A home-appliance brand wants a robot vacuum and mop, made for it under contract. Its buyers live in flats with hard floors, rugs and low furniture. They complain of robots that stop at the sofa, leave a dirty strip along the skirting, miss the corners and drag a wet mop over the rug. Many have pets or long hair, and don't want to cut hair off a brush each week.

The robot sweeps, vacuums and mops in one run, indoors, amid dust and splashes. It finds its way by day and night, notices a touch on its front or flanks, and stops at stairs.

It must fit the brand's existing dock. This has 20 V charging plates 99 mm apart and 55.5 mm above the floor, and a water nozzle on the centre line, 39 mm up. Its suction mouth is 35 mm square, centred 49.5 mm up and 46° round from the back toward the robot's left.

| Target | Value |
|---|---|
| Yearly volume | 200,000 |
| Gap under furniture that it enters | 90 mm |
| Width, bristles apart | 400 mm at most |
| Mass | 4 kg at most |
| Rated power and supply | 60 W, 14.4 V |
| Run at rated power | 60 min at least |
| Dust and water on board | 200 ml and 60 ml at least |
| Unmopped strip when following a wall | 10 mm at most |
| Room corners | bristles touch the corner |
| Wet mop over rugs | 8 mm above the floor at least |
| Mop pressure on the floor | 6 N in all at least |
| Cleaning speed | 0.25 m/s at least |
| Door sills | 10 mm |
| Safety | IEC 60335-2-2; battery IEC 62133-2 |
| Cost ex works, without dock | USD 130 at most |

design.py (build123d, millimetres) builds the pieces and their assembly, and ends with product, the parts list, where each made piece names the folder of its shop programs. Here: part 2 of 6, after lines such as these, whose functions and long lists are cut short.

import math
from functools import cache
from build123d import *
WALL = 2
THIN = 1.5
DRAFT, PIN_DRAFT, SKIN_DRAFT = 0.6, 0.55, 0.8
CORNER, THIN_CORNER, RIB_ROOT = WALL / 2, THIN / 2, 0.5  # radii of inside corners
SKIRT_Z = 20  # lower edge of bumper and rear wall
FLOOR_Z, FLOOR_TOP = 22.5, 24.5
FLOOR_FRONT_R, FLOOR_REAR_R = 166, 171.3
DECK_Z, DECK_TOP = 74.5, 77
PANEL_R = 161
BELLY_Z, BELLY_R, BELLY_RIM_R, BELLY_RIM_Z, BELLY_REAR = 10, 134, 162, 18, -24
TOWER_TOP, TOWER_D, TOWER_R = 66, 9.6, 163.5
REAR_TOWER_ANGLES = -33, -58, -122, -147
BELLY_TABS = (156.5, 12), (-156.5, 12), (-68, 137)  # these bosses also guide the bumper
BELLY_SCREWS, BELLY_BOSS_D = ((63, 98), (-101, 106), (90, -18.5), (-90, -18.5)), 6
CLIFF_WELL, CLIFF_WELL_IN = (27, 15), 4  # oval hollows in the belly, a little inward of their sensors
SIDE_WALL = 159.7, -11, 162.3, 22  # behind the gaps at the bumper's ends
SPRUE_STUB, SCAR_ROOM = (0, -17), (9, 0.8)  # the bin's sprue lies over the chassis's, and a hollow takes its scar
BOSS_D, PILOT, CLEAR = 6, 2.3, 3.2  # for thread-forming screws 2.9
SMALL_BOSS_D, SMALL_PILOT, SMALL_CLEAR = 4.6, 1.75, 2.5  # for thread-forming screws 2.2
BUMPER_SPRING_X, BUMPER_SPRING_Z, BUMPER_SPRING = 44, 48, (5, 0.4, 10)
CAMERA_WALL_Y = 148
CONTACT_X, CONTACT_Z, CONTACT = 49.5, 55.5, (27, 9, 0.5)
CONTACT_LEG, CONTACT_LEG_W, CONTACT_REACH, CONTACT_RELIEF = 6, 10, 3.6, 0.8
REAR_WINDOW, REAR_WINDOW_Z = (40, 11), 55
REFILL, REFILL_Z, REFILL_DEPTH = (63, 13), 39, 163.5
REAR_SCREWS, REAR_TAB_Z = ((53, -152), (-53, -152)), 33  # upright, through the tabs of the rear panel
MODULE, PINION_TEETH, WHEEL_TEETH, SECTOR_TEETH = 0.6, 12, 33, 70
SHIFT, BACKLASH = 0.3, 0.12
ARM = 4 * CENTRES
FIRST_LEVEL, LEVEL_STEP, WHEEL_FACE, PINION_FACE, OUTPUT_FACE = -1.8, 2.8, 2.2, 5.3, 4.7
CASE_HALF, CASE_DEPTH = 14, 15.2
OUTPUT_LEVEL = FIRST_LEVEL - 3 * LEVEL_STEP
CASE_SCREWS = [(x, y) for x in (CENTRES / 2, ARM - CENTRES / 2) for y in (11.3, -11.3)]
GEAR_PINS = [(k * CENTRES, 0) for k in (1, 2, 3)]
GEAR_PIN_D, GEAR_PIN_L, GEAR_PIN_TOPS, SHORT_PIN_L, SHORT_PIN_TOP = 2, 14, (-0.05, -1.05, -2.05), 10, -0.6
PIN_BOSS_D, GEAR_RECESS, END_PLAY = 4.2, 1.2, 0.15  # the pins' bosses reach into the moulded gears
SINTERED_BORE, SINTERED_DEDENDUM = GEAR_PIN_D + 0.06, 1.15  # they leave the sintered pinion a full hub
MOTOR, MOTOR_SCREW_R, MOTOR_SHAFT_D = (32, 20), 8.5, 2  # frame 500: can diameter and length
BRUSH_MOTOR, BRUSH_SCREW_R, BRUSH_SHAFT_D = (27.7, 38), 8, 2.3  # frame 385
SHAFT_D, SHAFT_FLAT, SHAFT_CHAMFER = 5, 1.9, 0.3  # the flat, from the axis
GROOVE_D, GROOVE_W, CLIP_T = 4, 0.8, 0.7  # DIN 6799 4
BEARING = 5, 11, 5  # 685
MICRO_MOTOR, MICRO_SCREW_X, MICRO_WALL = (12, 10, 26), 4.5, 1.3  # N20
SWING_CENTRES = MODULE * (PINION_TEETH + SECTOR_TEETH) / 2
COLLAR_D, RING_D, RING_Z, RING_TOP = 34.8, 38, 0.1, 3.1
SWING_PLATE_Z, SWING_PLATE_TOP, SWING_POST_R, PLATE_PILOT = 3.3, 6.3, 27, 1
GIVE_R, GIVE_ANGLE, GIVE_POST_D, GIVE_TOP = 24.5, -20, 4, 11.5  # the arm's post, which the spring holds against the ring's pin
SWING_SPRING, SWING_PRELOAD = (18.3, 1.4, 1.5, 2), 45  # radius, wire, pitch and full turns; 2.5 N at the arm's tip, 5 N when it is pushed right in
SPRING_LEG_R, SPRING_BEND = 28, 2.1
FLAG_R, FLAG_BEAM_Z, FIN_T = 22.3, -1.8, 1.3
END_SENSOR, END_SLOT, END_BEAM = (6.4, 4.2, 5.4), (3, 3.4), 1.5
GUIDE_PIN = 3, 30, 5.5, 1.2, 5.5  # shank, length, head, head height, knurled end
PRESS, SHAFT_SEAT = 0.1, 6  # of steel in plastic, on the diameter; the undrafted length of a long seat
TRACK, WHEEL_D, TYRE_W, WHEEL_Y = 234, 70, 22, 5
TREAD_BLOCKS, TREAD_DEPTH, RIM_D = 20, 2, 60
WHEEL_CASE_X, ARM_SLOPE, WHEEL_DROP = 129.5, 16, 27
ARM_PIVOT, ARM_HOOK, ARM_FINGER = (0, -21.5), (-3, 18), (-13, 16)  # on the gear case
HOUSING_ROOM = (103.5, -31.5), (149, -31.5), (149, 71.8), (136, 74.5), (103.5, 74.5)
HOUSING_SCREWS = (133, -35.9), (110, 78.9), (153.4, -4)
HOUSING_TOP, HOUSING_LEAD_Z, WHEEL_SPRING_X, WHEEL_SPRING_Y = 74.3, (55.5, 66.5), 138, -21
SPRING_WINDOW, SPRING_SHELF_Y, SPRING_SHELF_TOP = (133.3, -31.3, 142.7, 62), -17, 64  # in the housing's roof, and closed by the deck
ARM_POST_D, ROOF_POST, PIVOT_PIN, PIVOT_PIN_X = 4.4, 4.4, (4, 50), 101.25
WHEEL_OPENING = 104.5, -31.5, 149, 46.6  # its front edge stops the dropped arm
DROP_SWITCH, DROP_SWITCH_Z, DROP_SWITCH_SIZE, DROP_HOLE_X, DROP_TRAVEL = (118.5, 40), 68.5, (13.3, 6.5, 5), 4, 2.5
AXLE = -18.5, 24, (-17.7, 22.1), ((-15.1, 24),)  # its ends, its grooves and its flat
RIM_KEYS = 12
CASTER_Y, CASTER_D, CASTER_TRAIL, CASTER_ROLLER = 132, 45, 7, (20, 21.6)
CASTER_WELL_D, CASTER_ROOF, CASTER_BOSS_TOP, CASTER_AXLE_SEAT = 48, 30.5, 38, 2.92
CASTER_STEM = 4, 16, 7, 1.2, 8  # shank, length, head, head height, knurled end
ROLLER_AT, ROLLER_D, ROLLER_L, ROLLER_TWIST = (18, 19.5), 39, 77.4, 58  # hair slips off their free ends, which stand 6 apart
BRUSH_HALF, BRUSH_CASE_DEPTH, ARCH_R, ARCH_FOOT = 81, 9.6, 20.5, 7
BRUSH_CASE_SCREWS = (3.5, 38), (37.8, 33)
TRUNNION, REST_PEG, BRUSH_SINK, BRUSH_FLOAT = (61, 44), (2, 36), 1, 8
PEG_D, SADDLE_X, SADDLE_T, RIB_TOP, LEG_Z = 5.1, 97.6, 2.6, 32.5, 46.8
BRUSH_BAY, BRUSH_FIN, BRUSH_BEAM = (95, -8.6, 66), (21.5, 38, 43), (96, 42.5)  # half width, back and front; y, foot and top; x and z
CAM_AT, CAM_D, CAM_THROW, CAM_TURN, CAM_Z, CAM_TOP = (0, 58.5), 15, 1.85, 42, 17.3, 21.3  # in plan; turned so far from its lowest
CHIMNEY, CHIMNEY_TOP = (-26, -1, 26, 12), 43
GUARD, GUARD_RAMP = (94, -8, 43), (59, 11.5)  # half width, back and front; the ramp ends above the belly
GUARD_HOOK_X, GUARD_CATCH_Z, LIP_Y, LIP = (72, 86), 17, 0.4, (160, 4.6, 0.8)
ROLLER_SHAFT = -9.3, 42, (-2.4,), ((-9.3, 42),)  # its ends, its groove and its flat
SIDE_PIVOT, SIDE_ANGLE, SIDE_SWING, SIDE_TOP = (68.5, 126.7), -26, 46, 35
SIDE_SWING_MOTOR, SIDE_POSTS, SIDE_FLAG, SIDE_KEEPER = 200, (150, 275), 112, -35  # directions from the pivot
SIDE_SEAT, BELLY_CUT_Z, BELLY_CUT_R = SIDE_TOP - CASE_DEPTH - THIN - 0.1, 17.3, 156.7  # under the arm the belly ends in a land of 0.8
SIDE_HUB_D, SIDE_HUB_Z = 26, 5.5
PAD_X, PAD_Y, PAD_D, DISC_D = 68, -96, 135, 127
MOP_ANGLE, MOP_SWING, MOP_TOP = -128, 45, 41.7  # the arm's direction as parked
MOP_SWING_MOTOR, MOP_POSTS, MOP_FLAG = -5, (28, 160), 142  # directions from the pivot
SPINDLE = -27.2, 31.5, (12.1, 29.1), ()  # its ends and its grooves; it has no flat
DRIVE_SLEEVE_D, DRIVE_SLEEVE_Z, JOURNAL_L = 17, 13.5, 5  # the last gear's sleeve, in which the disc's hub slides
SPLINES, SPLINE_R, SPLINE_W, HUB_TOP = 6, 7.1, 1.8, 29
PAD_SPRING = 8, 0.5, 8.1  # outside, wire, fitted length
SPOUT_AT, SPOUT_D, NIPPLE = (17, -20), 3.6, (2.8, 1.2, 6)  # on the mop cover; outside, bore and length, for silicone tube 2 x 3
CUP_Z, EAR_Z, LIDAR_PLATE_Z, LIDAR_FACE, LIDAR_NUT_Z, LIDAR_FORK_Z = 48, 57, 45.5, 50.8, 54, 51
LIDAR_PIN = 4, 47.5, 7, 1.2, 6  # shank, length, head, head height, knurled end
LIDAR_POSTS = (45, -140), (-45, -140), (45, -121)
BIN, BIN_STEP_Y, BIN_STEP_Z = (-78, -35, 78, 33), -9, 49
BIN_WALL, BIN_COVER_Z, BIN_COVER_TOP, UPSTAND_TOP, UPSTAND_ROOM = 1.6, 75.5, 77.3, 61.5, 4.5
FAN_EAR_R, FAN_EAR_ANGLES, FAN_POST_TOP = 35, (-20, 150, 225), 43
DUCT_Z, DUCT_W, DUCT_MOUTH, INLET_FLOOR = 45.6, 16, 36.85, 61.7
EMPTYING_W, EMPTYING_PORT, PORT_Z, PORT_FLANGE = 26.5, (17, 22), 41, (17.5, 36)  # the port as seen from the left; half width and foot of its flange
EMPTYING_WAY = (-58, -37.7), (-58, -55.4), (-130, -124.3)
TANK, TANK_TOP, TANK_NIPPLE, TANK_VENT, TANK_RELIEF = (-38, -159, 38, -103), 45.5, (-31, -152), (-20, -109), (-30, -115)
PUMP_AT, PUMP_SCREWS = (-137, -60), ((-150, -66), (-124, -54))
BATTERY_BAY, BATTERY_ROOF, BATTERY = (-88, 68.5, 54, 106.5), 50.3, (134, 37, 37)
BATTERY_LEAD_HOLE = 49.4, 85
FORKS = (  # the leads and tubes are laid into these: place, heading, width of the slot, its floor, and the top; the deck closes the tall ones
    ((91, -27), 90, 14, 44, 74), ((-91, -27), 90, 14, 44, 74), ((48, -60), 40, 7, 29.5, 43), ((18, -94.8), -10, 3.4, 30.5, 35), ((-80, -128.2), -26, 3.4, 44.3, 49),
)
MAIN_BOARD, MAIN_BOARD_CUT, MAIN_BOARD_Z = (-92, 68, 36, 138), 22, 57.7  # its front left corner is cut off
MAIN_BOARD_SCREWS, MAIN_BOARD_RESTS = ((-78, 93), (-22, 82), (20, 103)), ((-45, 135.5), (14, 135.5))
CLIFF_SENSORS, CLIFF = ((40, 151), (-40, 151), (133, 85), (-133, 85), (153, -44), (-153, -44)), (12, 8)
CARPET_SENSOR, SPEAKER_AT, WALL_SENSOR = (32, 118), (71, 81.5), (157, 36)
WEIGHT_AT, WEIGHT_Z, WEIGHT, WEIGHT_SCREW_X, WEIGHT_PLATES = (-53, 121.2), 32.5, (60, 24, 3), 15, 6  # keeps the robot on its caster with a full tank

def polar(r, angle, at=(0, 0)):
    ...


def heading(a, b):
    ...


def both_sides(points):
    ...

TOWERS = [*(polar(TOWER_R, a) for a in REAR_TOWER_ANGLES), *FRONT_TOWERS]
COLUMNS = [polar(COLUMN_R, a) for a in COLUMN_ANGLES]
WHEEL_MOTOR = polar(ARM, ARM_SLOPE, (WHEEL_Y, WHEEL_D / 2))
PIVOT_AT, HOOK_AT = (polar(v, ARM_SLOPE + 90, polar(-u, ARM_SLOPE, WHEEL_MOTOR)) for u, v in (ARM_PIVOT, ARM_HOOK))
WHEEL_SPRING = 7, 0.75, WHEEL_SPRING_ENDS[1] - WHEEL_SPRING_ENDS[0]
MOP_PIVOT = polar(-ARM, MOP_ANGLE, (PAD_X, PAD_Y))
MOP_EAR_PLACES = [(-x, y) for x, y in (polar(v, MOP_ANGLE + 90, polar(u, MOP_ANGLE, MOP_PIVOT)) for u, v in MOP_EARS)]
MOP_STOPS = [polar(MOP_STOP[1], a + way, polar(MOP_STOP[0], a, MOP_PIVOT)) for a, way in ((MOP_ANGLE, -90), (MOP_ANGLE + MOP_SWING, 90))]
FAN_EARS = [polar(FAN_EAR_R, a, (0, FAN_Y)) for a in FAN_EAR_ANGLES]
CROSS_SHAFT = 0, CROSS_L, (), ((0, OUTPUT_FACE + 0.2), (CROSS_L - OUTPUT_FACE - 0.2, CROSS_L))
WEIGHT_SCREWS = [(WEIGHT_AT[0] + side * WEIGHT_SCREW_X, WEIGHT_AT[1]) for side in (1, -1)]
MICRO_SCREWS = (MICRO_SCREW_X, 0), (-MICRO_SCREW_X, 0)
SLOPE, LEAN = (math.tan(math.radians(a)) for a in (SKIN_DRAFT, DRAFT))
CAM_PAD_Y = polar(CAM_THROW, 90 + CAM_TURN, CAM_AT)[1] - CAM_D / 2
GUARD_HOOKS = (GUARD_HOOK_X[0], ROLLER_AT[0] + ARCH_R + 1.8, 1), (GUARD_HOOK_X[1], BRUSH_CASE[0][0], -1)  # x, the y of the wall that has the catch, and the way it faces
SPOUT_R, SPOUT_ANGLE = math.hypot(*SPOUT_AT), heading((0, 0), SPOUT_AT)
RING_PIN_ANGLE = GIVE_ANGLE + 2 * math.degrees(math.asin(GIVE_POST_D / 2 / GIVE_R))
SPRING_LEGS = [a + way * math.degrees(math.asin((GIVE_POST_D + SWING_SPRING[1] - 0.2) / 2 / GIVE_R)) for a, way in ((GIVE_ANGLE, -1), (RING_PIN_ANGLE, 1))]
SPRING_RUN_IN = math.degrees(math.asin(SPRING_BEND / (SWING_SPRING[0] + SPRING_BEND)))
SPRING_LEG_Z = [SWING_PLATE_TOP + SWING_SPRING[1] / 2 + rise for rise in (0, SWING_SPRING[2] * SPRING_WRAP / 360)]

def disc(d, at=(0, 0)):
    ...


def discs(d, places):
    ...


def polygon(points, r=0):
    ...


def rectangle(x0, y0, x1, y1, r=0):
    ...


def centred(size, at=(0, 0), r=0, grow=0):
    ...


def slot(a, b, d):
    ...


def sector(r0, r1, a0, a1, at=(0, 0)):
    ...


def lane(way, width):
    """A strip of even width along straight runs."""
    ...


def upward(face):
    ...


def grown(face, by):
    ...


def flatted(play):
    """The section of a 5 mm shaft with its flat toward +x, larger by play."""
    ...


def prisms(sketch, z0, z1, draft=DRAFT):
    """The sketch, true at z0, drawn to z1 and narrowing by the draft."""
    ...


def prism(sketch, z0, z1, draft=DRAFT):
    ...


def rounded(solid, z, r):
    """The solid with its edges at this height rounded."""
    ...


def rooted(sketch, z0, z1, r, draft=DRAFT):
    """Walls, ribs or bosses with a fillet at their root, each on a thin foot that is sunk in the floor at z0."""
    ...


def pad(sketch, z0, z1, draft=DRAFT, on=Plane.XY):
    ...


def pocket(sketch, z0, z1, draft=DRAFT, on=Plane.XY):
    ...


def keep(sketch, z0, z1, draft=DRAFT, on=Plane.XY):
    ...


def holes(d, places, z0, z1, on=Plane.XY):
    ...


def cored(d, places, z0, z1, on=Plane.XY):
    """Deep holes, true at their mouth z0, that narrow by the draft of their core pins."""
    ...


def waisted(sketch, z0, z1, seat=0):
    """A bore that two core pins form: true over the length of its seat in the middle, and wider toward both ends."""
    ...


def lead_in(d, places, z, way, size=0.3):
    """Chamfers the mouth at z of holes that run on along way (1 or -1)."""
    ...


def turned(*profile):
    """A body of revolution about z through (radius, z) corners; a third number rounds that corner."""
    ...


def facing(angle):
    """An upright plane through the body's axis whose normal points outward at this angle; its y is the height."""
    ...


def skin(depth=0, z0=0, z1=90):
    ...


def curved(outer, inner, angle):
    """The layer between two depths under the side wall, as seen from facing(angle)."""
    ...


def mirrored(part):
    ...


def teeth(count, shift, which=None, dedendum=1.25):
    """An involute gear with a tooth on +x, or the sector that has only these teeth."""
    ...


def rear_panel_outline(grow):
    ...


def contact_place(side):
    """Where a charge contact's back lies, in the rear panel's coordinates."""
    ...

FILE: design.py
@cache
def make_rear_panel():
    sill = REFILL_Z - REFILL[1] / 2
    pocket_outline = lambda grow: centred(REFILL, (0, REFILL_Z), 1, grow) + polygon([(-14 - grow, REFILL_Z), (-13 - grow, sill - grow), (-5, sill - 1.7 - grow / 2), (5, sill - 1.7 - grow / 2), (13 + grow, sill - grow), (14 + grow, REFILL_Z)])
    with BuildPart() as panel:
        add(curved(0, WALL, -90))
        keep(rear_panel_outline(-0.1) & rectangle(-80, SKIRT_Z, 80, 80), 150, 180, 0)
        add(facing(-90).location.inverse() * skin(1) & prism(pocket_outline(2), 173, REFILL_DEPTH - 1.8))
        pocket(pocket_outline(0), 174, REFILL_DEPTH)
        pad(centred((15, 13.6), (0, REFILL_Z + 0.6), 1.5), REFILL_DEPTH, REFILL_DEPTH + 6)  # the port's block
        pocket(centred((11.4, 10.4), (0, REFILL_Z + 0.3), 1), REFILL_DEPTH - 1.8, REFILL_DEPTH + 4)
        holes(8, [(0, REFILL_Z)], REFILL_DEPTH, 174)
        pocket(centred(REAR_WINDOW, (0, REAR_WINDOW_Z), 2), 165, 175, 0)
        for side in (1, -1):
            seat = Plane(contact_place(side))
            x, grip = seat.origin.X, CONTACT_REACH - CONTACT[2] + 0.12
            add(curved(1, 3.4, -90) & prism(centred(CONTACT, (x, CONTACT_Z), 2, 1.2), 155, 175, 0))
            pocket(centred(CONTACT, r=2, grow=0.3), 0, 3, -25, seat)
            pocket(centred((CONTACT_LEG_W + 1, 2 * grip + 1)), -0.6, 0.1, -25, seat)
            pocket([centred((CONTACT_LEG_W + 4, 1.2), (x - side, CONTACT_Z + way * (grip + 0.6))) for way in (1, -1)], 155, 175, 0)
        for x, y in REAR_SCREWS:  # tabs that lie on posts of the chassis
            tab = rectangle(x - 4.5, REAR_TAB_Z, x + 4.5, REAR_TAB_Z + WALL)
            add(facing(-90).location.inverse() * skin(1) & (prism(tab, -y, 170, -DRAFT) + prism(tab, -y, -y - 4)))
        holes(CLEAR, REAR_SCREWS, REAR_TAB_Z - 1, REAR_TAB_Z + WALL + 1, Plane(facing(-90).location.inverse()))
    return panel.part


def make_rear_window():
    with BuildPart() as window:
        add(curved(0.1, WALL, -90))
        keep(centred(REAR_WINDOW, (0, REAR_WINDOW_Z), 2, -0.08), 165, 175, 0)
    return window.part


def make_charge_contact():
    w, h, t = CONTACT
    reach, notch_x = CONTACT_REACH, CONTACT_LEG_W / 2 + CONTACT_RELIEF
    with BuildPart() as contact:
        with BuildSketch(Plane.YZ) as section:  # the two legs that grip the panel
            add(rectangle(-reach, -CONTACT_LEG, reach, t))
            fillet(section.vertices().group_by(Axis.Y)[-1], 2 * t)
            add(rectangle(t - reach, -CONTACT_LEG - 2, reach - t, 0, t), mode=Mode.SUBTRACT)
        extrude(amount=CONTACT_LEG_W / 2, both=True)
        pad(centred(CONTACT, r=2) - [rectangle(-notch_x, way * (reach - 2 * t), notch_x, way * h) for way in (1, -1)], 0, t, 0)
    return contact.part


def side_arm_sweep(d):
    ends = [polar(ARM, SIDE_ANGLE + a, SIDE_PIVOT) for a in (0, SIDE_SWING)]
    return slot(SIDE_PIVOT, ends[0], d) + polygon([SIDE_PIVOT, ends[0], polar(90, -5, SIDE_PIVOT), ends[1]]) + slot(SIDE_PIVOT, ends[1], d) + disc(d + 0.4, SIDE_PIVOT)


def belly(lift, top):
    """The dished underside, or what lies so far inside it."""
    return turned((0, BELLY_Z + lift), (BELLY_R, BELLY_Z + lift, 30), (BELLY_RIM_R - lift, BELLY_RIM_Z + lift * 0.75), (BELLY_RIM_R - lift + 0.1, top), (0, top))


def cliff_well(at, grow):
    (length, width), angle = CLIFF_WELL, heading((0, 0), at)
    centre = polar(-CLIFF_WELL_IN, angle, at)
    return slot(*(polar((length - width) / 2, angle + way, centre) for way in (90, -90)), width + 2 * grow)


@cache
def make_bottom_cover():
    top, inside = SKIRT_Z - 0.2, BELLY_Z + WALL
    x0, y0, x1, y1 = WHEEL_OPENING
    screws = [*BELLY_TABS, *BELLY_SCREWS]
    with BuildPart() as cover:
        add(belly(0, top))
        keep(rectangle(-180, BELLY_REAR, 180, 180), top, BELLY_Z)
        add(belly(WALL, top + 1) & prism(rectangle(-180, BELLY_REAR + WALL, 180, 180), top + 1, BELLY_Z), mode=Mode.SUBTRACT)
        add([belly(1, FLOOR_Z) & boss for boss in prisms(discs(9.6, screws), top, BELLY_Z, -DRAFT)])
        add([belly(1, FLOOR_Z) & boss for boss in prisms([cliff_well(at, 1.6) for at in CLIFF_SENSORS[:4]], top, BELLY_Z, -DRAFT)])
        pocket([cliff_well(at, 0) for at in CLIFF_SENSORS[:4]], top - THIN, BELLY_Z, -DRAFT)
        pad(discs(BELLY_BOSS_D, screws), top, FLOOR_Z, 0)
        pocket(discs(6.4, screws), BELLY_Z, top - 1.3)
        holes(CLEAR, screws, BELLY_Z, FLOOR_Z)
        pad([centred((1.2, 30), (x, 87.5)) for x in (-65, -20, 25)], inside, inside + 1, 0)  # battery ribs
        add(Pos(0, CASTER_Y) * turned((CASTER_WELL_D / 2 - 1, BELLY_Z), (CASTER_WELL_D / 2 + WALL, BELLY_Z), (CASTER_WELL_D / 2 + WALL - 0.2, top), (CASTER_WELL_D / 2 - 1, top)) & belly(1, top))
        openings = [rectangle(side * x0, -40, side * x1, y1, 2) for side in (1, -1)] + [rectangle(-BRUSH_BAY[0], GUARD[1] - 5, BRUSH_BAY[0], GUARD_RAMP[0] + 1.5, 2)]
        openings += [disc(CASTER_WELL_D - 1, (0, CASTER_Y)), disc(13, CARPET_SENSOR), *(centred(CLIFF, at, 2, 1.2) for at in CLIFF_SENSORS[:4])]
        pocket(openings, BELLY_Z, top + 0.1)
        pocket(side_arm_sweep(2 * CASE_HALF + 3), FLOOR_Z, BELLY_CUT_Z, 0)
        pocket(side_arm_sweep(2 * CASE_HALF + 3) - disc(2 * BELLY_CUT_R), BELLY_CUT_Z, BELLY_Z, 0)
        pocket(disc(14, SIDE_PIVOT), BELLY_CUT_Z, 15.8, 0)  # room for the chassis's pivot
        pocket(side_arm_sweep(2 * CASE_HALF + 2) - disc(2 * ARM - SIDE_HUB_D - 4, SIDE_PIVOT), BELLY_Z, top)
    return cover.part


def tub_room():
    """The hollow of the tub under the floor that carries the side arm's lower pivot"""
    r = CASE_HALF + 1.2
    return Pos(SIDE_PIVOT) * turned((0, SIDE_SEAT), (r - 0.4, SIDE_SEAT, THIN_CORNER), (r, FLOOR_Z), (0, FLOOR_Z))

@cache
def make_chassis():
    z0, z1 = FLOOR_Z, FLOOR_TOP
    bay, well, lower_bin = rectangle(*BATTERY_BAY, 2), (0, CASTER_Y), rectangle(*BIN[:3], BIN_STEP_Y, 4)
    swings = (MOP_PIVOT, MOP_TOP, MOP_SWING_MOTOR, MOP_POSTS, MOP_FLAG), (SIDE_PIVOT, SIDE_TOP, SIDE_SWING_MOTOR, SIDE_POSTS, SIDE_FLAG)
    posts = [([polar(SWING_POST_R, a, pivot) for a in angles], top + SWING_PLATE_Z + PLATE_PILOT) for pivot, top, _, angles, _ in swings]
    posts += [(MOP_EAR_PLACES, MOP_TOP - THIN), (FAN_EARS, FAN_POST_TOP), (LIDAR_POSTS, LIDAR_PLATE_Z), (PUMP_SCREWS, z1 + 8), (WEIGHT_SCREWS, WEIGHT_Z), (REAR_SCREWS, REAR_TAB_Z)]
    belly_screws = [*BELLY_TABS, *BELLY_SCREWS]
    half, back, front = BRUSH_BAY
    with BuildPart() as chassis:
        pad(disc(2 * FLOOR_FRONT_R) & rectangle(-163.3, -40, 163.3, 180), z0, z1, 0)
        pad(disc(2 * FLOOR_REAR_R) & rectangle(-180, -180, 180, -19.5), z0, z1, 0)
        x0, y0, x1, y1 = SIDE_WALL
        add(rooted([rectangle(side * x0, y0, side * x1, y1) for side in (1, -1)] + [sector(158.4, PANEL_R, 109, 130)], z1, DECK_Z - 1.5, THIN_CORNER))
        pad([Rot(0, 0, a) * rectangle(155, -1, 159.5, 1) for a in (111, 127)], z1, 62)
        add(rounded(*rooted(grown(bay, WALL), z1, BATTERY_ROOF + WALL, CORNER), BATTERY_ROOF + WALL, CORNER + WALL))
        add(rooted(disc(CASTER_WELL_D + 2 * WALL, well), z1, CASTER_ROOF + WALL, CORNER))
        mouth = centred((EMPTYING_W + 8, 10), EMPTYING_WAY[0])
        fence = lambda inset: (grown(lower_bin, WALL) - grown(lower_bin, inset) - mouth) & rectangle(-90, -40, 90, BIN_STEP_Y - 5)  # behind the bin
        add(rooted(fence(-0.2), z1, z1 + 3, CORNER))
        pad(fence(0.1), z1, DUCT_Z - 1)
        add(rooted([rectangle(side * (SADDLE_X - SADDLE_T / 2), -12, side * (SADDLE_X + SADDLE_T / 2), 68.3) for side in (1, -1)], z1, RIB_TOP, THIN_CORNER))
        add(rooted(rectangle(BATTERY_BAY[2] + 1, 66.3, 98, 68.3), z1, RIB_TOP, THIN_CORNER))
        tongue = rectangle(-9, CAM_PAD_Y + 0.6, 9, front + 1, 2)  # the brush's lift motor stands on it
        brush_bay = rectangle(-half, back, half, front, 2) + [rectangle(side * (BRUSH_HALF - 0.5), back - 3.4, side * half, 0, 1) for side in (1, -1)] - tongue - centred((9, 10), (BRUSH_BEAM[0] + 1.5, BRUSH_FIN[0]))
        pocket(brush_bay, z0, z1 + CORNER, 0)
        add(rooted(discs(TOWER_D, TOWERS), z1, TOWER_TOP, THIN_CORNER) + [post for places, top in posts for post in rooted(discs(BOSS_D + 0.2, places), z1, top, RIB_ROOT)])
        add(rooted([lane([TOWERS[k], LIDAR_POSTS[k - 1]], 1.6) for k in (1, 2)], z1, z1 + 5, RIB_ROOT))
        add(rooted(sector(TOWER_R - 1, TOWER_R + 1, *REAR_TOWER_ANGLES[:1:-1]), z1, PORT_FLANGE[1] - 1, CORNER))
        pad(discs(BOSS_D, belly_screws), z1, z1 + 7.5)
        pad([centred((4, BOSS_D - 0.6), (x + math.copysign(2.5, x), y)) for x, y in BELLY_TABS[:2]], z1, z1 + 7.5)  # these two join the side walls
        pad(discs(SMALL_BOSS_D + 0.8, MAIN_BOARD_SCREWS), BATTERY_ROOF + 1, MAIN_BOARD_Z)
        pad([centred((9, 2.2), at) for at in MAIN_BOARD_RESTS], z1, MAIN_BOARD_Z)
        pad(disc(8, well), CASTER_ROOF + WALL, CASTER_BOSS_TOP)
        pad(rectangle(-16.7, CAMERA_WALL_Y - 1.6, 16.7, CAMERA_WALL_Y + WALL + 1.6), CASTER_ROOF, CASTER_ROOF + WALL + 3, 0)
        collars = [*(centred(CLIFF, at, grow=1.4) for at in CLIFF_SENSORS), centred((8, 18), WALL_SENSOR, grow=1.7), disc(15, CARPET_SENSOR), disc(23, SPEAKER_AT)]
        guides = [(grown(lower_bin, 1.2) - grown(lower_bin, -0.2) - rectangle(-66, BIN_STEP_Y - 2, 66, 0)) & rectangle(-90, BIN_STEP_Y - 5.5, 90, 0)]
        guides += [grown(rectangle(*TANK, 4), 1.4) - grown(rectangle(*TANK, 4), 0.1)]
        pad(collars, z0, z0 + 2.5, 0)
        pad(collars + guides, z1, z1 + 3, 0)
        ribs = [rectangle(-98, 66.3, -89, 68.3)]
        ribs += [rectangle(side * x0, PIVOT_AT[0] - 2, side * x1, PIVOT_AT[0] + 1) for side in (1, -1) for x0, x1 in ((98, PIVOT_PIN_X - 0.3), (PIVOT_PIN_X + PIVOT_PIN[1] + 0.3, 153.2))]  # they trap the wheels' pivot pins
        pad(ribs, z1, RIB_TOP)
        pad([centred((SADDLE_T, 11), at) for at in both_sides([(SADDLE_X, TRUNNION[0])])], z1, TRUNNION[1] + 1.5)
        pad(centred((8, 18), WALL_SENSOR, grow=1.7), z1 + 3, z1 + 12)
        pad(discs(BOSS_D, MOP_STOPS), z1, z1 + 5)
        for at, angle, width, floor, top in FORKS:
            fork = Pos(at) * Rot(0, 0, angle)
            pad(fork * centred((1.2 + 2 * LEAN * (top - z1), width + 4)), z1, top)
            pocket(fork * centred((3, width)), floor, top, -DRAFT)
        pad(discs(12, both_sides([MOP_PIVOT])), z1, MOP_TOP - CASE_DEPTH - THIN - 0.1, 0)  # the mop arm turns on it
        for pivot, top, motor, _, flag in swings:
            pinion, sensor, seat = polar(SWING_CENTRES, motor, pivot), Pos(polar(FLAG_R, flag, pivot)) * Rot(0, 0, flag), top + FLAG_BEAM_Z + END_BEAM - END_SENSOR[2]
            pad(disc(BOSS_D + 0.2, pinion), z1, top + RING_TOP - 4.3)  # it keeps the pinion on its shaft
            cored(3.4, [pinion], top + RING_TOP - 4.3, z1)
            pad(sensor * centred(END_SENSOR, grow=1.3), seat + WALL, z1, -DRAFT)
            pocket(sensor * centred(END_SENSOR, grow=-PRESS / 2), seat + WALL, seat, 0)
            pocket(sensor * centred(END_SENSOR, grow=-0.6), seat, z1)
            pocket(sensor * centred((2.6, 7.6)), seat + WALL, seat - 0.5, 0)  # for its lead

        add([rounded(prism(room, z0, roof), roof, CORNER) for room, roof in ((bay, BATTERY_ROOF), (disc(CASTER_WELL_D, well), CASTER_ROOF))], mode=Mode.SUBTRACT)
        pad([rectangle(BATTERY_BAY[0] + BATTERY[0] + 1, y - 0.9, BATTERY_BAY[2] + 0.5, y + 0.9) for y in (76, 99)], BATTERY_ROOF, z0)  # they keep room for the battery's lead
        pocket(discs(TOWER_D - 2.8, TOWERS), z0, TOWER_TOP - WALL)
        pocket(rectangle(-15.1, CAMERA_WALL_Y - 0.1, 15.1, CAMERA_WALL_Y + WALL + 0.1), CASTER_ROOF + WALL, CASTER_BOSS_TOP, 0)
        x0, y0, x1, y1 = WHEEL_OPENING
        openings = [rectangle(side * x0, y0, side * x1, y1) for side in (1, -1)] + [side_arm_sweep(2 * CASE_HALF + 2)]
        for r, angle, width in ((ARM, MOP_ANGLE, DRIVE_SLEEVE_D + 4.4), (SPOUT_R, MOP_ANGLE + SPOUT_ANGLE, SPOUT_D + 2)):  # the right mop's journal and spout swing in these
            openings.append(sector(r - width / 2, r + width / 2, angle, angle + MOP_SWING, MOP_PIVOT) + discs(width + 0.4, [polar(r, angle + a, MOP_PIVOT) for a in (0, MOP_SWING)]))
        x, y = polar(SPOUT_R, MOP_ANGLE - SPOUT_ANGLE, MOP_PIVOT)
        openings += [disc(DRIVE_SLEEVE_D + 4.4, (-PAD_X, PAD_Y)), disc(SPOUT_D + 2, (-x, y)), disc(8, TANK_RELIEF)]
        openings += discs(2, [SPEAKER_AT, *(polar(5, 60 * k, SPEAKER_AT) for k in range(6))])
        pocket(openings, z0, z1, 0)
        tub = prism(sector(3, CASE_HALF + 3.2, 160, 256, SIDE_PIVOT), z0, SIDE_SEAT - WALL) + prism(disc(12, SIDE_PIVOT), SIDE_SEAT, SIDE_SEAT - WALL, 0)
        add(tub - tub_room())
        holes(8.2, [SIDE_PIVOT], SIDE_SEAT, SIDE_SEAT - WALL)
        pad(disc(BOSS_D, SPRUE_STUB), z0, SIDE_SEAT - WALL)  # the sprue is cut off level with the tub
        holes(SCAR_ROOM[0], [SPRUE_STUB], z1, z1 - SCAR_ROOM[1])
        lead_in(8.2, [SIDE_PIVOT], SIDE_SEAT, -1)
        y, z = TRUNNION
        saddle = polygon([(y - 2.6, z), *(polar(2.6 / math.cos(math.pi / 8), a, TRUNNION) for a in (202.5, 247.5, 292.5, 337.5)), (y + 2.6, z), (y + 3.1, z + 2), (y - 3.1, z + 2)])
        pocket(saddle, -100, 100, 0, facing(0))
        add_sensor_post(Pos(BRUSH_BEAM[0], BRUSH_FIN[0]) * Rot(0, 0, 180), z1, BRUSH_BEAM[1])
        cam_screws = [(CAM_AT[0] + x, CAM_AT[1]) for x, _ in MICRO_SCREWS]
        pocket(slot(*cam_screws, 3.6), z0, z1 - MICRO_WALL, 0)
        pocket([disc(4.2, CAM_AT), *discs(1.8, cam_screws)], z0, z1, 0)
        holes(8.2, both_sides([MOP_PIVOT]), z0, z1 + 1)
        cored(WALL + 1, MOP_STOPS, z1 + 5, z1)
        pocket([*(centred(CLIFF, at, grow=-PRESS / 2) for at in CLIFF_SENSORS), disc(12.1, CARPET_SENSOR)], z0, z1 + 3, 0)
        holes(20.1, [SPEAKER_AT], z1, z1 + 3)
        pocket(centred((8, 18), WALL_SENSOR, grow=0.17), z1 + 12, z1)
        for places, top in posts:
            cored(PILOT, places, top, z1)
        cored(PILOT, belly_screws, z0, z1 + 7.5)
        cored(SMALL_PILOT, MAIN_BOARD_SCREWS, MAIN_BOARD_Z, BATTERY_ROOF + 1.4)
        holes(CLEAR, TOWERS, TOWER_TOP - WALL, TOWER_TOP)
        holes(CLEAR, [*both_sides(HOUSING_SCREWS), *COLUMNS], z0, z1)
        cored(CASTER_STEM[0] + 0.3, [well], CASTER_ROOF, CASTER_BOSS_TOP)
        pocket(centred((6.4, 12), BATTERY_LEAD_HOLE, 1), BATTERY_ROOF, BATTERY_ROOF + WALL, 0)  # its plug passes through
    return chassis.part


# Gear train


def pinion_for(shaft):
    with BuildPart() as pinion:
        pad(teeth(PINION_TEETH, SHIFT), 0, -4, 0)
        holes(shaft - PRESS, [(0, 0)], 0, -4)
        lead_in(shaft - PRESS, [(0, 0)], 0, -1)
    return pinion.part


def make_motor_pinion():
    return pinion_for(MOTOR_SHAFT_D)


def make_brush_pinion():
    return pinion_for(BRUSH_SHAFT_D)


def micro_bore():
    """Tight on the flatted shaft of an N20."""
    return disc(2.92) & rectangle(-2, -2, 0.96, 2)


def make_swing_pinion():
    with BuildPart() as pinion:
        pad(teeth(PINION_TEETH, SHIFT), 0, -4, 0)
        pocket(micro_bore(), 0, -4, 0)
        pocket(grown(micro_bore(), 0.3), 0, -0.45, 45)
    return pinion.part


def two_gears(recess, bore=GEAR_PIN_D + 0.15, dedendum=1.25):
    with BuildPart() as gear:
        pad(teeth(WHEEL_TEETH, -SHIFT), 0, -WHEEL_FACE, 0)
        pad(teeth(PINION_TEETH, SHIFT, dedendum=dedendum), -WHEEL_FACE, -WHEEL_FACE - PINION_FACE, 0)
        if recess:
            holes(PIN_BOSS_D + 0.5, [(0, 0)], 0, -recess)
        holes(bore, [(0, 0)], 0, -WHEEL_FACE - PINION_FACE)
        lead_in(bore, [(0, 0)], -recess, -1)
    return gear.part


def make_compound_gear():
    return two_gears(GEAR_RECESS)


def make_middle_gear():
    """The same shape in PA6, so that no acetal tooth runs on acetal."""
    return make_compound_gear()


def make_steel_gear():
    """Sintered, for the last stage, where the torque is highest."""
    return two_gears(0, SINTERED_BORE, SINTERED_DEDENDUM)


def add_pin_seat(at, shoulder, top):
    """A boss under a case's floor that seats a gear's pin and limits the gear's end play; the pin ends at top, and the cover shuts it in."""
    pad(disc(PIN_BOSS_D, at), -THIN, shoulder + END_PLAY)
    holes(GEAR_PIN_D + 0.02, [at], shoulder, top + 0.05)
    lead_in(GEAR_PIN_D + 0.02, [at], shoulder + END_PLAY, 1)


def wide_gear(bore=None):
    """The last wheel of a train, cored out to a web between hub and rim."""
    with BuildPart() as gear:
        pad(teeth(WHEEL_TEETH, -SHIFT), 0, -OUTPUT_FACE, 0)
        pocket(disc(14.6) - disc(8.4), -OUTPUT_FACE, -WALL, 0)
        if bore:
            pocket(bore, 0, -OUTPUT_FACE, 0)
            pocket(grown(bore, 0.3), 0, -0.45, 45)
    return gear.part


def make_output_gear():
    return wide_gear(flatted(-0.08))


def axle_bore():
    return flatted(-0.025)


def make_axle_gear():
    """Sintered: its teeth and its flat bear the wheel's stall torque."""
    with BuildPart() as gear:
        pad(teeth(WHEEL_TEETH, -SHIFT), 0, -OUTPUT_FACE, 0)
        pocket(axle_bore(), 0, -OUTPUT_FACE, 0)
        pocket(grown(axle_bore(), 0.3), -OUTPUT_FACE, 0.45 - OUTPUT_FACE, 45)
    return gear.part


def splines(core, play):
    return disc(core) + [Rot(0, 0, 360 * k / SPLINES) * rectangle(0, -(SPLINE_W + play) / 2, SPLINE_R + play, (SPLINE_W + play) / 2) for k in range(SPLINES)]


def make_spindle_gear():
    """Its sleeve runs in the mop cover and drives the disc's hub by splines, so far out that the pad still floats under torque."""
    end = DRIVE_SLEEVE_Z - MOP_TOP - OUTPUT_LEVEL
    with BuildPart() as gear:
        pad(teeth(WHEEL_TEETH, -SHIFT), 0, -OUTPUT_FACE, 0)
        pad(disc(DRIVE_SLEEVE_D), -OUTPUT_FACE, end)
        pocket(splines(2 * SPLINE_R - 2, 0.3), end, -WALL)
        lead_in(2 * SPLINE_R - 2, [(0, 0)], end, 1, 0.8)
        holes(SHAFT_D + 0.15, [(0, 0)], 0, -WALL)
        lead_in(SHAFT_D + 0.15, [(0, 0)], 0, -1)
    return gear.part


def make_idler_gear():
    with BuildPart() as gear:
        pad(teeth(WHEEL_TEETH, -SHIFT), 0, -OUTPUT_FACE, 0)
        pocket(disc(14.6) - disc(5.4), -OUTPUT_FACE, -WALL, 0)
        holes(GEAR_PIN_D + 0.15, [(0, 0)], 0, -OUTPUT_FACE)
        lead_in(GEAR_PIN_D + 0.15, [(0, 0)], 0, -1)
    return gear.part


def make_side_gear():
    journal, end = -THIN - 0.1 - OUTPUT_LEVEL, SIDE_HUB_Z + 3.5 - SIDE_TOP - OUTPUT_LEVEL
    with BuildPart() as gear:
        add(wide_gear())
        pad(disc(SHAFT_D), 0, journal)
        pad(disc(SHAFT_D), -OUTPUT_FACE, -OUTPUT_FACE - 2.4, 0)
        pad(flatted(0), -OUTPUT_FACE - 2.4, end)
        cored(SMALL_PILOT, [(0, 0)], end, -3)
        cored(WALL, [(0, 0)], journal, -1.5)
    return gear.part


def case_outline(inset=0):
    return slot((0, 0), (ARM, 0), 2 * (CASE_HALF - inset))


def gear_case(seat):
    """The cup that carries the motor and the three pins; seat is the diameter of the output's bearing, or 0 for a blind journal."""
    motor_screws = [(0, MOTOR_SCREW_R), (0, -MOTOR_SCREW_R)]
    with BuildPart() as case:
        pad(case_outline(), 0, -CASE_DEPTH)
        add(rounded(prism(case_outline(1.35), -CASE_DEPTH, -THIN), -THIN, THIN_CORNER), mode=Mode.SUBTRACT)
        pad(discs(SMALL_BOSS_D, CASE_SCREWS), -THIN, -CASE_DEPTH)
        for k, (at, top) in enumerate(zip(GEAR_PINS, GEAR_PIN_TOPS)):
            add_pin_seat(at, FIRST_LEVEL - k * LEVEL_STEP - GEAR_RECESS * (k < 2), top)
        add(rooted(disc(max(seat, 5) + 3.4, (ARM, 0)), -THIN, -6.8, THIN_CORNER))
        if seat:
            pad(discs(1.8, [polar(seat / 2 + 0.6, a, (ARM, 0)) for a in (60, -60)]), -6.8, OUTPUT_LEVEL + END_PLAY)  # they keep the last gear down
            cored(seat + 0.01, [(ARM, 0)], 0, -5)
            lead_in(seat, [(ARM, 0)], 0, -1)
            holes(seat - 2, [(ARM, 0)], -5, -6.8)
        else:
            pocket(disc(SHAFT_D + 0.2, (ARM, 0)), -6.8, -THIN)
        holes(10.1, [(0, 0)], 0, -THIN)
        holes(2.8, motor_screws, 0, -THIN)
        cored(SMALL_PILOT, CASE_SCREWS, -CASE_DEPTH, -2.5)
    return case.part


def gear_cover(bore):
    top, under = -CASE_DEPTH, -CASE_DEPTH - THIN
    bosses = [FIRST_LEVEL - k * LEVEL_STEP - WHEEL_FACE - PINION_FACE - END_PLAY for k in range(3)]
    with BuildPart() as cover:
        pad(case_outline(0.2), top, under, 0)
        pad([sector(CASE_HALF - 2.8, CASE_HALF - 1.45, a - 65, a + 65, at) for a, at in ((180, (0, 0)), (0, (ARM, 0)))], top, top + 6, 2)  # these lips find the case before the pins do
        for at, z in zip(GEAR_PINS, bosses):
            pad(disc(SMALL_BOSS_D, at), top, z)
        pad(disc(8) - disc(5), under, under - 2.2, 0)  # the pivot of the swinging arms
        pad(disc(bore + 3, (ARM, 0)), top, OUTPUT_LEVEL - OUTPUT_FACE - END_PLAY, 0)
        for at, z, pin_top in zip(GEAR_PINS, bosses, GEAR_PIN_TOPS):  # blind, so that the pins are shut in
            holes(GEAR_PIN_D + 0.05, [at], pin_top - GEAR_PIN_L - 0.05, z)
            lead_in(GEAR_PIN_D + 0.05, [at], z, -1)
        holes(bore, [(ARM, 0)], under, 0)
        holes(SMALL_CLEAR, CASE_SCREWS, under, top)
        lead_in(2.2, CASE_SCREWS, under, 1, 0.8)  # countersinks
    return cover.part


def make_gear_cover():
    return gear_cover(SHAFT_D + 0.15)


def make_mop_cover():
    """It carries the journal of the last gear, and the spout that waters the pad wherever the arm stands."""
    bore, top, under, foot = DRIVE_SLEEVE_D + 0.15, -CASE_DEPTH, -CASE_DEPTH - THIN, -CASE_DEPTH - JOURNAL_L
    with BuildPart() as cover:
        add(gear_cover(bore))
        pad(disc(bore + 3, (ARM, 0)) - disc(bore, (ARM, 0)), under, foot, 0)
        lead_in(bore, [(ARM, 0)], top + END_PLAY, -1)
        pad(slot((SPOUT_AT[0], -CASE_HALF + 2), SPOUT_AT, 6.4), top, under, 0)
        pad(disc(NIPPLE[0], SPOUT_AT), top, top + NIPPLE[2])
        pad(disc(SPOUT_D, SPOUT_AT), under, foot)
        pocket(disc(NIPPLE[1], SPOUT_AT), top + NIPPLE[2], foot, -PIN_DRAFT)
    return cover.part


def add_ring_seat():
    """The flange round the motor on which the swing ring lies, and the post by which its spring holds the arm."""
    flange = disc(RING_D) - case_outline(1)
    pad(flange, 0, -THIN, 0)
    add([root & prism(flange, 0, -CASE_DEPTH, 0) for root in rooted(case_outline(THIN * LEAN), -THIN, -2 * THIN, THIN_CORNER)])
    pad(disc(GIVE_POST_D, polar(GIVE_R, GIVE_ANGLE)), 0, GIVE_TOP)


def swing_ring(towards, swing, flag):
    """It turns in the swing plate, and the arm's motor turns in it. Its pin draws the arm in; outward the spring takes the arm along, and gives at a knock."""
    pitch, pin = 360 / SECTOR_TEETH, polar(GIVE_R, RING_PIN_ANGLE)
    fin = lambda inner: sector(inner, FLAG_R + FIN_T / 2, flag - 3, flag + 3)
    with BuildPart() as ring:
        pad(Rot(0, 0, towards) * teeth(SECTOR_TEETH, -SHIFT, range(-math.ceil(swing / pitch) - 1, 3)), RING_Z, RING_TOP, 0)
        pad(disc(RING_D) + slot((0, 0), pin, GIVE_POST_D) + fin(RING_D / 2 - 1), RING_Z, RING_TOP, 0)
        pad(disc(COLLAR_D), RING_TOP, SWING_PLATE_TOP - 0.2, 0)
        pad(disc(GIVE_POST_D, pin), RING_TOP, GIVE_TOP)
        pad(fin(FLAG_R - FIN_T / 2), RING_Z, FLAG_BEAM_Z - 1.4, 0)  # it stands in the sensor's beam when the arm is parked
        holes(MOTOR[0] + 0.25, [(0, 0)], RING_Z, SWING_PLATE_TOP)
        lead_in(MOTOR[0] + 0.25, [(0, 0)], RING_Z, 1, 0.5)
    return ring.part


def make_swing_spring():
    r, wire, *_ = SWING_SPRING
    with BuildPart() as spring:
        pad(disc(2 * r + wire) - disc(2 * r - wire), SPRING_LEG_Z[0] - wire / 2, SPRING_LEG_Z[1] + wire / 2, 0)
        for angle, z, way in zip(SPRING_LEGS, SPRING_LEG_Z, (1, -1)):
            knee = (r + SPRING_BEND) * math.cos(math.radians(SPRING_RUN_IN))
            with BuildLine(Plane.XY.offset(z)) as leg:
                Line(polar(SPRING_LEG_R, angle), polar(knee, angle))
                JernArc(polar(knee, angle), polar(-1, angle), SPRING_BEND, way * (SPRING_RUN_IN - 80))
            with BuildSketch(Plane((*polar(SPRING_LEG_R, angle), z), z_dir=(*polar(1, angle), 0))):
                Circle(wire / 2 - 0.01)
            sweep(path=leg.line)
    return spring.part


def swing_plate(towards, posts):
    motor, screws = polar(SWING_CENTRES, towards), [polar(SWING_POST_R, a) for a in posts]
    motor_screws = [polar(x, towards + 90, motor) for x, _ in MICRO_SCREWS]
    with BuildPart() as plate:
        outline = disc(COLLAR_D + 4.4) + [slot((0, 0), at, 9) for at in screws] + lane([(0, 0), polar(SWING_CENTRES + 5.5, towards)], 15)
        pad(outline, SWING_PLATE_Z, SWING_PLATE_TOP, 0)
        holes(COLLAR_D + 0.3, [(0, 0)], SWING_PLATE_Z, SWING_PLATE_TOP)
        lead_in(COLLAR_D + 0.3, [(0, 0)], SWING_PLATE_Z, 1)
        holes(CLEAR, screws, SWING_PLATE_Z, SWING_PLATE_TOP)
        holes(BOSS_D - 0.1, screws, SWING_PLATE_Z, SWING_PLATE_Z + PLATE_PILOT)  # the drafted posts of the chassis locate it
        lead_in(BOSS_D - 0.1, screws, SWING_PLATE_Z, 1)
        pocket(slot(*motor_screws, 3.6), SWING_PLATE_Z, SWING_PLATE_TOP - MICRO_WALL, 0)
        holes(4.2, [motor], SWING_PLATE_Z, SWING_PLATE_TOP)
        holes(1.8, motor_screws, SWING_PLATE_Z, SWING_PLATE_TOP)
    return plate.part


def add_motor_tower(place, z0, face):
    """A hood in which a micro motor hangs by its face, screw upward."""
    pad(place * centred(MICRO_MOTOR, r=0.6, grow=2), z0, face + MICRO_WALL)
    pocket(place * centred(MICRO_MOTOR, grow=0.4), z0, face)
    pocket([place * disc(4.6), *(place * disc(1.8, at) for at in MICRO_SCREWS)], face, face + MICRO_WALL, 0)


def add_sensor_post(place, z0, beam):
    """A slotted post that grips an end sensor, its prongs along the place's x, so that an upright fin passes its beam."""
    wide, thick, long = END_SENSOR
    body = lambda grow: rectangle(END_BEAM - long - grow, -wide / 2 - grow, END_BEAM + grow, wide / 2 + grow)
    top = beam + thick / 2
    pad(place * body(1.3), top, z0, -DRAFT)
    pocket(place * body(-PRESS / 2), top, top - thick, 0)
    pocket(place * (body(-0.7) + rectangle(0, -END_SLOT[0] / 2, END_BEAM + 1.9, END_SLOT[0] / 2)), top, z0)


def flatted_shaft(z0, z1, grooves, flats):
    with BuildPart() as shaft:
        pad(disc(SHAFT_D), z0, z1, 0)
        chamfer(shaft.edges().filter_by(GeomType.CIRCLE), SHAFT_CHAMFER)
        for z in grooves:
            pocket(disc(SHAFT_D + 1) - disc(GROOVE_D), z, z + GROOVE_W, 0)
        for start, end in flats:
            pocket(rectangle(SHAFT_FLAT, -SHAFT_D, SHAFT_D, SHAFT_D), start, end, 0)
    return shaft.part


def make_wheel_axle():
    return flatted_shaft(*AXLE)


def make_mop_spindle():
    return flatted_shaft(*SPINDLE)


def make_roller_shaft():
    return flatted_shaft(*ROLLER_SHAFT)


def make_cross_shaft():
    return flatted_shaft(*CROSS_SHAFT)


def headed_pin(d, length, head, high):
    """Its end is knurled where it is pressed in."""
    with BuildPart() as pin:
        add(turned((0, -length), (d / 2 - 0.3, -length), (d / 2, 0.5 - length), (d / 2, 0, 0.2), (head / 2, 0, 0.3), (head / 2, high, 0.3), (0, high)))
    return pin.part


def make_guide_pin():
    return headed_pin(*GUIDE_PIN[:4])


def make_lidar_pin():
    return headed_pin(*LIDAR_PIN[:4])


def make_caster_stem():
    return headed_pin(*CASTER_STEM[:4])


def coil(d, wire, length):
    with BuildPart() as spring:
        pad(disc(d) - disc(d - 2 * wire), 0, length, 0)
    return spring.part


def make_wheel_spring():
    return coil(*WHEEL_SPRING)


def make_pad_spring():
    return coil(*PAD_SPRING)


def make_bumper_spring():
    return coil(*BUMPER_SPRING)


# Drive wheels


@cache
def make_right_wheel_case():
    with BuildPart() as case:
        add(gear_case(BEARING[1]))
        pad(slot(ARM_PIVOT, (0, -10), 8.6) - case_outline(1), 0, -3)
        pad(grown(polygon([ARM_HOOK, ARM_FINGER, (-6, 8), (0, 8)], 0.2), 3) - case_outline(1), 0, -3, 0)
        pad(disc(8.2, ARM_PIVOT), -3, WHEEL_CASE_X - HOUSING_ROOM[1][0] + 0.3)
        pad(disc(8.2, ARM_PIVOT), 0, WHEEL_CASE_X - HOUSING_ROOM[0][0] - 0.3)
        pad(disc(ARM_POST_D + 0.1, ARM_HOOK), -3, WHEEL_CASE_X - HOUSING_ROOM[1][0] + 0.9)  # the spring's open hook goes over it from above, and can't slip off at the wall
        pad(disc(4, ARM_FINGER), 0, WHEEL_CASE_X - DROP_SWITCH[0] + 2.5)  # at full drop it presses the switch in by 1.6
        waisted(disc(PIVOT_PIN[0] + 0.15, ARM_PIVOT), *(WHEEL_CASE_X - x for x, _ in HOUSING_ROOM[:2]))
        lead_in(PIVOT_PIN[0] + 0.55, [ARM_PIVOT], WHEEL_CASE_X - HOUSING_ROOM[1][0] + 0.3, 1, 0.4)
    return case.part


def make_left_wheel_case():
    return mirrored(make_right_wheel_case())


def drop_switch_holes(at=DROP_SWITCH):
    return [(at[0] + side * DROP_HOLE_X, at[1] - 1.5) for side in (1, -1)]


def housing_room(side):
    roof = HOUSING_TOP - 1.8
    return rounded(prism(polygon([(side * x, y) for x, y in HOUSING_ROOM], 2), FLOOR_TOP, roof), roof, CORNER)


def shelf_core(side):
    """The steel that passes through the window and forms the top of the spring's shelf."""
    x0, y0, x1, _ = SPRING_WINDOW
    return prism(rectangle(side * (x0 + 0.3), y0, side * (x1 - 0.3), SPRING_SHELF_Y), SPRING_SHELF_TOP, HOUSING_TOP, -DRAFT)

@cache
def make_right_wheel_housing():
    room, roof = polygon(HOUSING_ROOM, 2), HOUSING_TOP - 1.8
    arm_top = WHEEL_D / 2 + CASE_HALF / math.cos(math.radians(ARM_SLOPE))
    with BuildPart() as housing:
        pad(grown(room, 1.8), FLOOR_TOP, HOUSING_TOP)
        pad(discs(BOSS_D, HOUSING_SCREWS), FLOOR_TOP, FLOOR_TOP + 9.7)
        add(housing_room(1), mode=Mode.SUBTRACT)
        pad(rectangle(WHEEL_CASE_X + 0.3, WHEEL_Y - 3, WHEEL_CASE_X + 3, WHEEL_Y + 6), roof, arm_top - 2)  # the arm's upper stop
        pocket(slot((WHEEL_Y, WHEEL_D / 2), WHEEL_MOTOR, 2 * CASE_HALF), WHEEL_CASE_X, WHEEL_CASE_X + 4, 0, facing(0))
        x0, y0, x1, y1 = SPRING_WINDOW  # through it the spring is hooked on the arm and dropped over its post
        pocket(rectangle(x0, y0 - 0.3, x1, y1), roof, HOUSING_TOP, 0)
        pad(rectangle(x0 + 0.3, y0, x1 - 0.3, SPRING_SHELF_Y), SPRING_SHELF_TOP - 2.5, SPRING_SHELF_TOP, 0)
        add(shelf_core(1), mode=Mode.SUBTRACT)
        pad(disc(ROOF_POST + 0.1, (WHEEL_SPRING_X, WHEEL_SPRING_Y)), SPRING_SHELF_TOP, HOUSING_TOP - 0.2)
        screw, peg = drop_switch_holes()
        pad(discs(SMALL_BOSS_D, [screw, peg]), roof, DROP_SWITCH_Z)
        pad(disc(2.3, peg), DROP_SWITCH_Z, DROP_SWITCH_Z - 3, 0)
        cored(SMALL_PILOT, [screw], DROP_SWITCH_Z, HOUSING_TOP)
        cored(WALL, [peg], HOUSING_TOP, DROP_SWITCH_Z + THIN)
        cored(PILOT, HOUSING_SCREWS, FLOOR_TOP, FLOOR_TOP + 8.2)
        holes(PIVOT_PIN[0] - 0.06, [PIVOT_AT], 95, 155, facing(0))
        pocket(disc(PIVOT_PIN[0] + 0.9, PIVOT_AT), HOUSING_ROOM[1][0] + 1.8, HOUSING_ROOM[1][0] + 1.2, 45, facing(0))
        pocket(slot(*((PIVOT_AT[0] + 5, z) for z in HOUSING_LEAD_Z), 7), 95, 110, 0, facing(0))  # the wheel's plug passes through
    return housing.part


def make_left_wheel_housing():
    with BuildPart() as housing:
        add(make_right_wheel_housing())
        mirror(about=Plane.YZ, mode=Mode.REPLACE)
    return housing.part


def rim_keys():
    """Ribs on the rim that lock the tyre to it"""
    return [Rot(0, 0, 360 * (k + 0.5) / RIM_KEYS) * rectangle(RIM_D / 2 - 1, -1, RIM_D / 2 + 0.8, 1) for k in range(RIM_KEYS)]


def make_wheel_hub():
    near = WHEEL_CASE_X - (TRACK + TYRE_W) / 2
    far = AXLE[2][1] - 0.1
    with BuildPart() as hub:
        pad(disc(RIM_D), far, near)
        add(rounded(prism(disc(RIM_D - 3.6), near, far - WALL), far - WALL, CORNER), mode=Mode.SUBTRACT)
        add(rooted(disc(9), far - WALL, near, CORNER))
        pad(disc(6.8), near, 0)  # bears on the inner ring
        add(rooted([Rot(0, 0, 60 * k) * rectangle(4, -0.7, RIM_D / 2 - 1.2, 0.7) for k in range(6)], far - WALL, near + 5, RIB_ROOT))
        pad(rim_keys(), far, WHEEL_CASE_X - TRACK / 2)
        waisted(flatted(-0.09), 0, far, SHAFT_SEAT)
    return hub.part


def make_tyre():
    middle, pitch = WHEEL_CASE_X - TRACK / 2, 360 / TREAD_BLOCKS
    carcass = WHEEL_D / 2 - TREAD_DEPTH
    far = AXLE[2][1] - 0.1
    with BuildPart() as tyre:
        for way in (1, -1):  # two rows of blocks, half a pitch apart
            blocks = [sector(carcass - 1, WHEEL_D / 2, a - pitch / 3, a + pitch / 3) for a in (90 - ARM_SLOPE + pitch * (k + (1 - way) / 4) for k in range(TREAD_BLOCKS))]
            pad(disc(2 * carcass) + blocks, middle, middle + way * TYRE_W / 2)
        pocket(disc(RIM_D), far, 0)
        pocket(rim_keys(), far, middle)
        holes(RIM_D - 4, [(0, 0)], far, far + WALL)
    return tyre.part


# Caster


def caster_pocket(grow):
    d, w = CASTER_ROLLER
    return centred((w + 1, d + 1.6), (0, -CASTER_TRAIL), 2.5, grow)


def make_caster_bowl():
    r, top, axle_z = CASTER_D / 2, CASTER_ROOF - 7.5, CASTER_ROLLER[0] / 2
    outside = turned((0, 7), (r - 4.5, 7, 5), (r - 0.2, 14, 8), (r, top), (0, top))
    with BuildPart() as bowl:
        add(outside)
        add(turned((0, 8.8), (r - 5.5, 8.8, 3.5), (r - 2, 14.5, 6), (r - 1.7, top), (0, top)), mode=Mode.SUBTRACT)
        add([outside & part for part in (prism(caster_pocket(1.8), 7, top), prism(centred((36, 6), (0, -CASTER_TRAIL)), 7, axle_z + 3))])
        pad(disc(8), top, CASTER_ROOF)
        pocket(caster_pocket(0), 7, top - 1.8)
        holes(CASTER_STEM[0] - 0.08, [(0, 0)], top - 1.8, CASTER_ROOF)
        lead_in(CASTER_STEM[0], [(0, 0)], CASTER_ROOF, -1)
        holes(CASTER_AXLE_SEAT, [(-CASTER_TRAIL, axle_z)], -r, r, facing(0))
    return bowl.part


def make_caster_roller():
    d, w = CASTER_ROLLER
    with BuildPart() as roller:
        with BuildSketch(Plane.XZ):
            with BuildLine():
                crown = ThreePointArc((d / 2 - 2.6, -w / 2), (d / 2, 0), (d / 2 - 2.6, w / 2))
                Polyline(crown @ 1, (0, w / 2), (0, -w / 2), crown @ 0)
            make_face()
        revolve(axis=Axis.Z)
        waisted(disc(3.15), -w / 2, w / 2)
        for way in (1, -1):
            pocket(disc(d - 7.6) - disc(6), way * w / 2, way * 1)
    return roller.part


# Main brush


def arch(r, foot):
    y, z = ROLLER_AT
    flare = (z - foot) * 1.5 * SLOPE
    return upward(Face(Wire([Edge.make_three_point_arc((y - r, z), (y, z + r), (y + r, z)), *Wire.make_polygon([(y + r, z), (y + r + flare, foot), (y - r - flare, foot), (y - r, z)], close=False).edges()])))


def guard_catches(hooks, out0, out1, width):
    """Rectangles beside the walls that these hooks of the guard grip, from out0 to out1 outside them."""
    return [rectangle(side * x - width / 2, y + way * out0, side * x + width / 2, y + way * out1) for x, y, way in hooks for side in (1, -1)]


def make_brush_housing():
    chimney = rectangle(*CHIMNEY, 3)
    with BuildPart() as housing:
        pad(arch(ARCH_R + 1.8, ARCH_FOOT), -BRUSH_HALF, BRUSH_HALF, 0, facing(0))
        pad(grown(chimney, 1.8), 24, CHIMNEY_TOP)
        pad(guard_catches(GUARD_HOOKS[:1], -1, 1.3, 10), ARCH_FOOT, GUARD_CATCH_Z)
        for y, z in BRUSH_CASE_SCREWS:
            pad([centred((15, 4.8), (side * BRUSH_HALF, y)) for side in (1, -1)], ROLLER_AT[1], z + 2.3)
        wall = ROLLER_AT[0] + ARCH_R + 1.8  # the bracket on which the lift's cam pushes
        side_view = polygon([(wall - 2, ARCH_FOOT), (wall + 0.5, ARCH_FOOT), (CAM_PAD_Y, CAM_Z - 1.3), (CAM_PAD_Y, CAM_TOP + 0.7), (wall - 2, CAM_TOP + 0.7)])
        add(prism(rectangle(-6, wall - 3, 6, CAM_PAD_Y + 1), ARCH_FOOT, CAM_TOP + 1) & facing(0).location * prism(side_view, -7, 7, 0))
        pocket(rectangle(-4.1, wall + 0.6, 4.1, CAM_PAD_Y - 1.8), CAM_TOP + 1, ARCH_FOOT)
        keep(rectangle(-20, 0, 60, 60), -BRUSH_HALF, BRUSH_HALF, 0, facing(0))
        pocket(arch(ARCH_R, ARCH_FOOT), -BRUSH_HALF, BRUSH_HALF, 0, facing(0))
        pocket(chimney, 22, CHIMNEY_TOP)
        for side in (1, -1):
            holes(SMALL_PILOT, BRUSH_CASE_SCREWS, side * BRUSH_HALF, side * (BRUSH_HALF - 6), facing(0))
    return housing.part


def make_bellows():
    """A rubber sleeve whose lip wipes the inside of the bin's upstand as the brush rises and sinks."""
    mouth = lambda grow: grown(rectangle(*CHIMNEY, 3), grow)
    high = BIN_STEP_Z + 2.5 - CHIMNEY_TOP
    with BuildPart() as bellows:
        pad(mouth(1.7), high, 0)
        pad(mouth(UPSTAND_ROOM + 0.25), high, high - 0.9, 0)
        pocket(mouth(0.1), high, 0)
    return bellows.part


def make_lift_cam():
    centre = 0, CAM_THROW
    with BuildPart() as cam:
        pad(disc(CAM_D, centre), 0, CAM_Z - CAM_TOP, 0)
        pocket(disc(CAM_D - 3.6, centre) - disc(6.2), CAM_Z - CAM_TOP, -WALL, 0)
        pocket(micro_bore(), 0, CAM_Z - CAM_TOP, 0)
        pocket(grown(micro_bore(), 0.3), 0, -0.45, 45)
    return cam.part


def make_brush_guard():
    """A sill that meets its ramp pushes the brush up; the skids carry the lip's rib over it."""
    top, under, y, (half, back, front), (nose, high) = ARCH_FOOT, ARCH_FOOT - WALL, ROLLER_AT[0], GUARD, GUARD_RAMP
    rib = under - 2.4
    with BuildPart() as guard:
        pad(polygon([(back, top), (back, top - 1), (back + 1.5, under), (front, under), (nose, high), (nose, high + WALL), (front + 0.2, top)]), -half, half, 0, facing(0))
        pocket(rectangle(-BRUSH_HALF, y - 15.5, BRUSH_HALF, y + 15.5, 1), under, top, 0)
        pad([rectangle(-70, y + way * 19.3, 70, y + way * 20.5) for way in (1, -1)], top, top + 2, 0)
        pad(rectangle(-LIP[0] / 2, LIP_Y - 1.4, LIP[0] / 2, LIP_Y), under, rib, 0)  # it backs the rubber lip
        for side in (1, -1):
            pad(polygon([(LIP_Y - 6, under), (LIP_Y - 2, rib - 0.2), (LIP_Y + 1, rib - 0.2), (LIP_Y + 14, under)]), side * (half - 3.5), side * (half - 2), 0, facing(0))
        pocket(guard_catches(GUARD_HOOKS, 0.3, 1.4, 8.4), under, top, 0)
        for x, wall, way in GUARD_HOOKS:
            out = lambda by, z: (wall + way * by, z)
            hook = polygon([out(1.4, top), out(2.7, top), out(2.5, GUARD_CATCH_Z + 2), out(1.5, GUARD_CATCH_Z + 2), out(0.6, GUARD_CATCH_Z + 0.8), out(0.6, GUARD_CATCH_Z + 0.42), out(1.3, GUARD_CATCH_Z - 0.07)])  # it lets go at a firm pull
            for side in (1, -1):
                add(facing(0).location * prism(hook, -half, half, 0) & prism(centred((8, 20), (side * x, wall)), top, GUARD_CATCH_Z + 3))
    return guard.part


def make_brush_lip():
    """It closes the gap to the floor behind the rollers."""
    with BuildPart() as lip:
        pad(centred(LIP), 0, LIP[2], 0)
    return lip.part
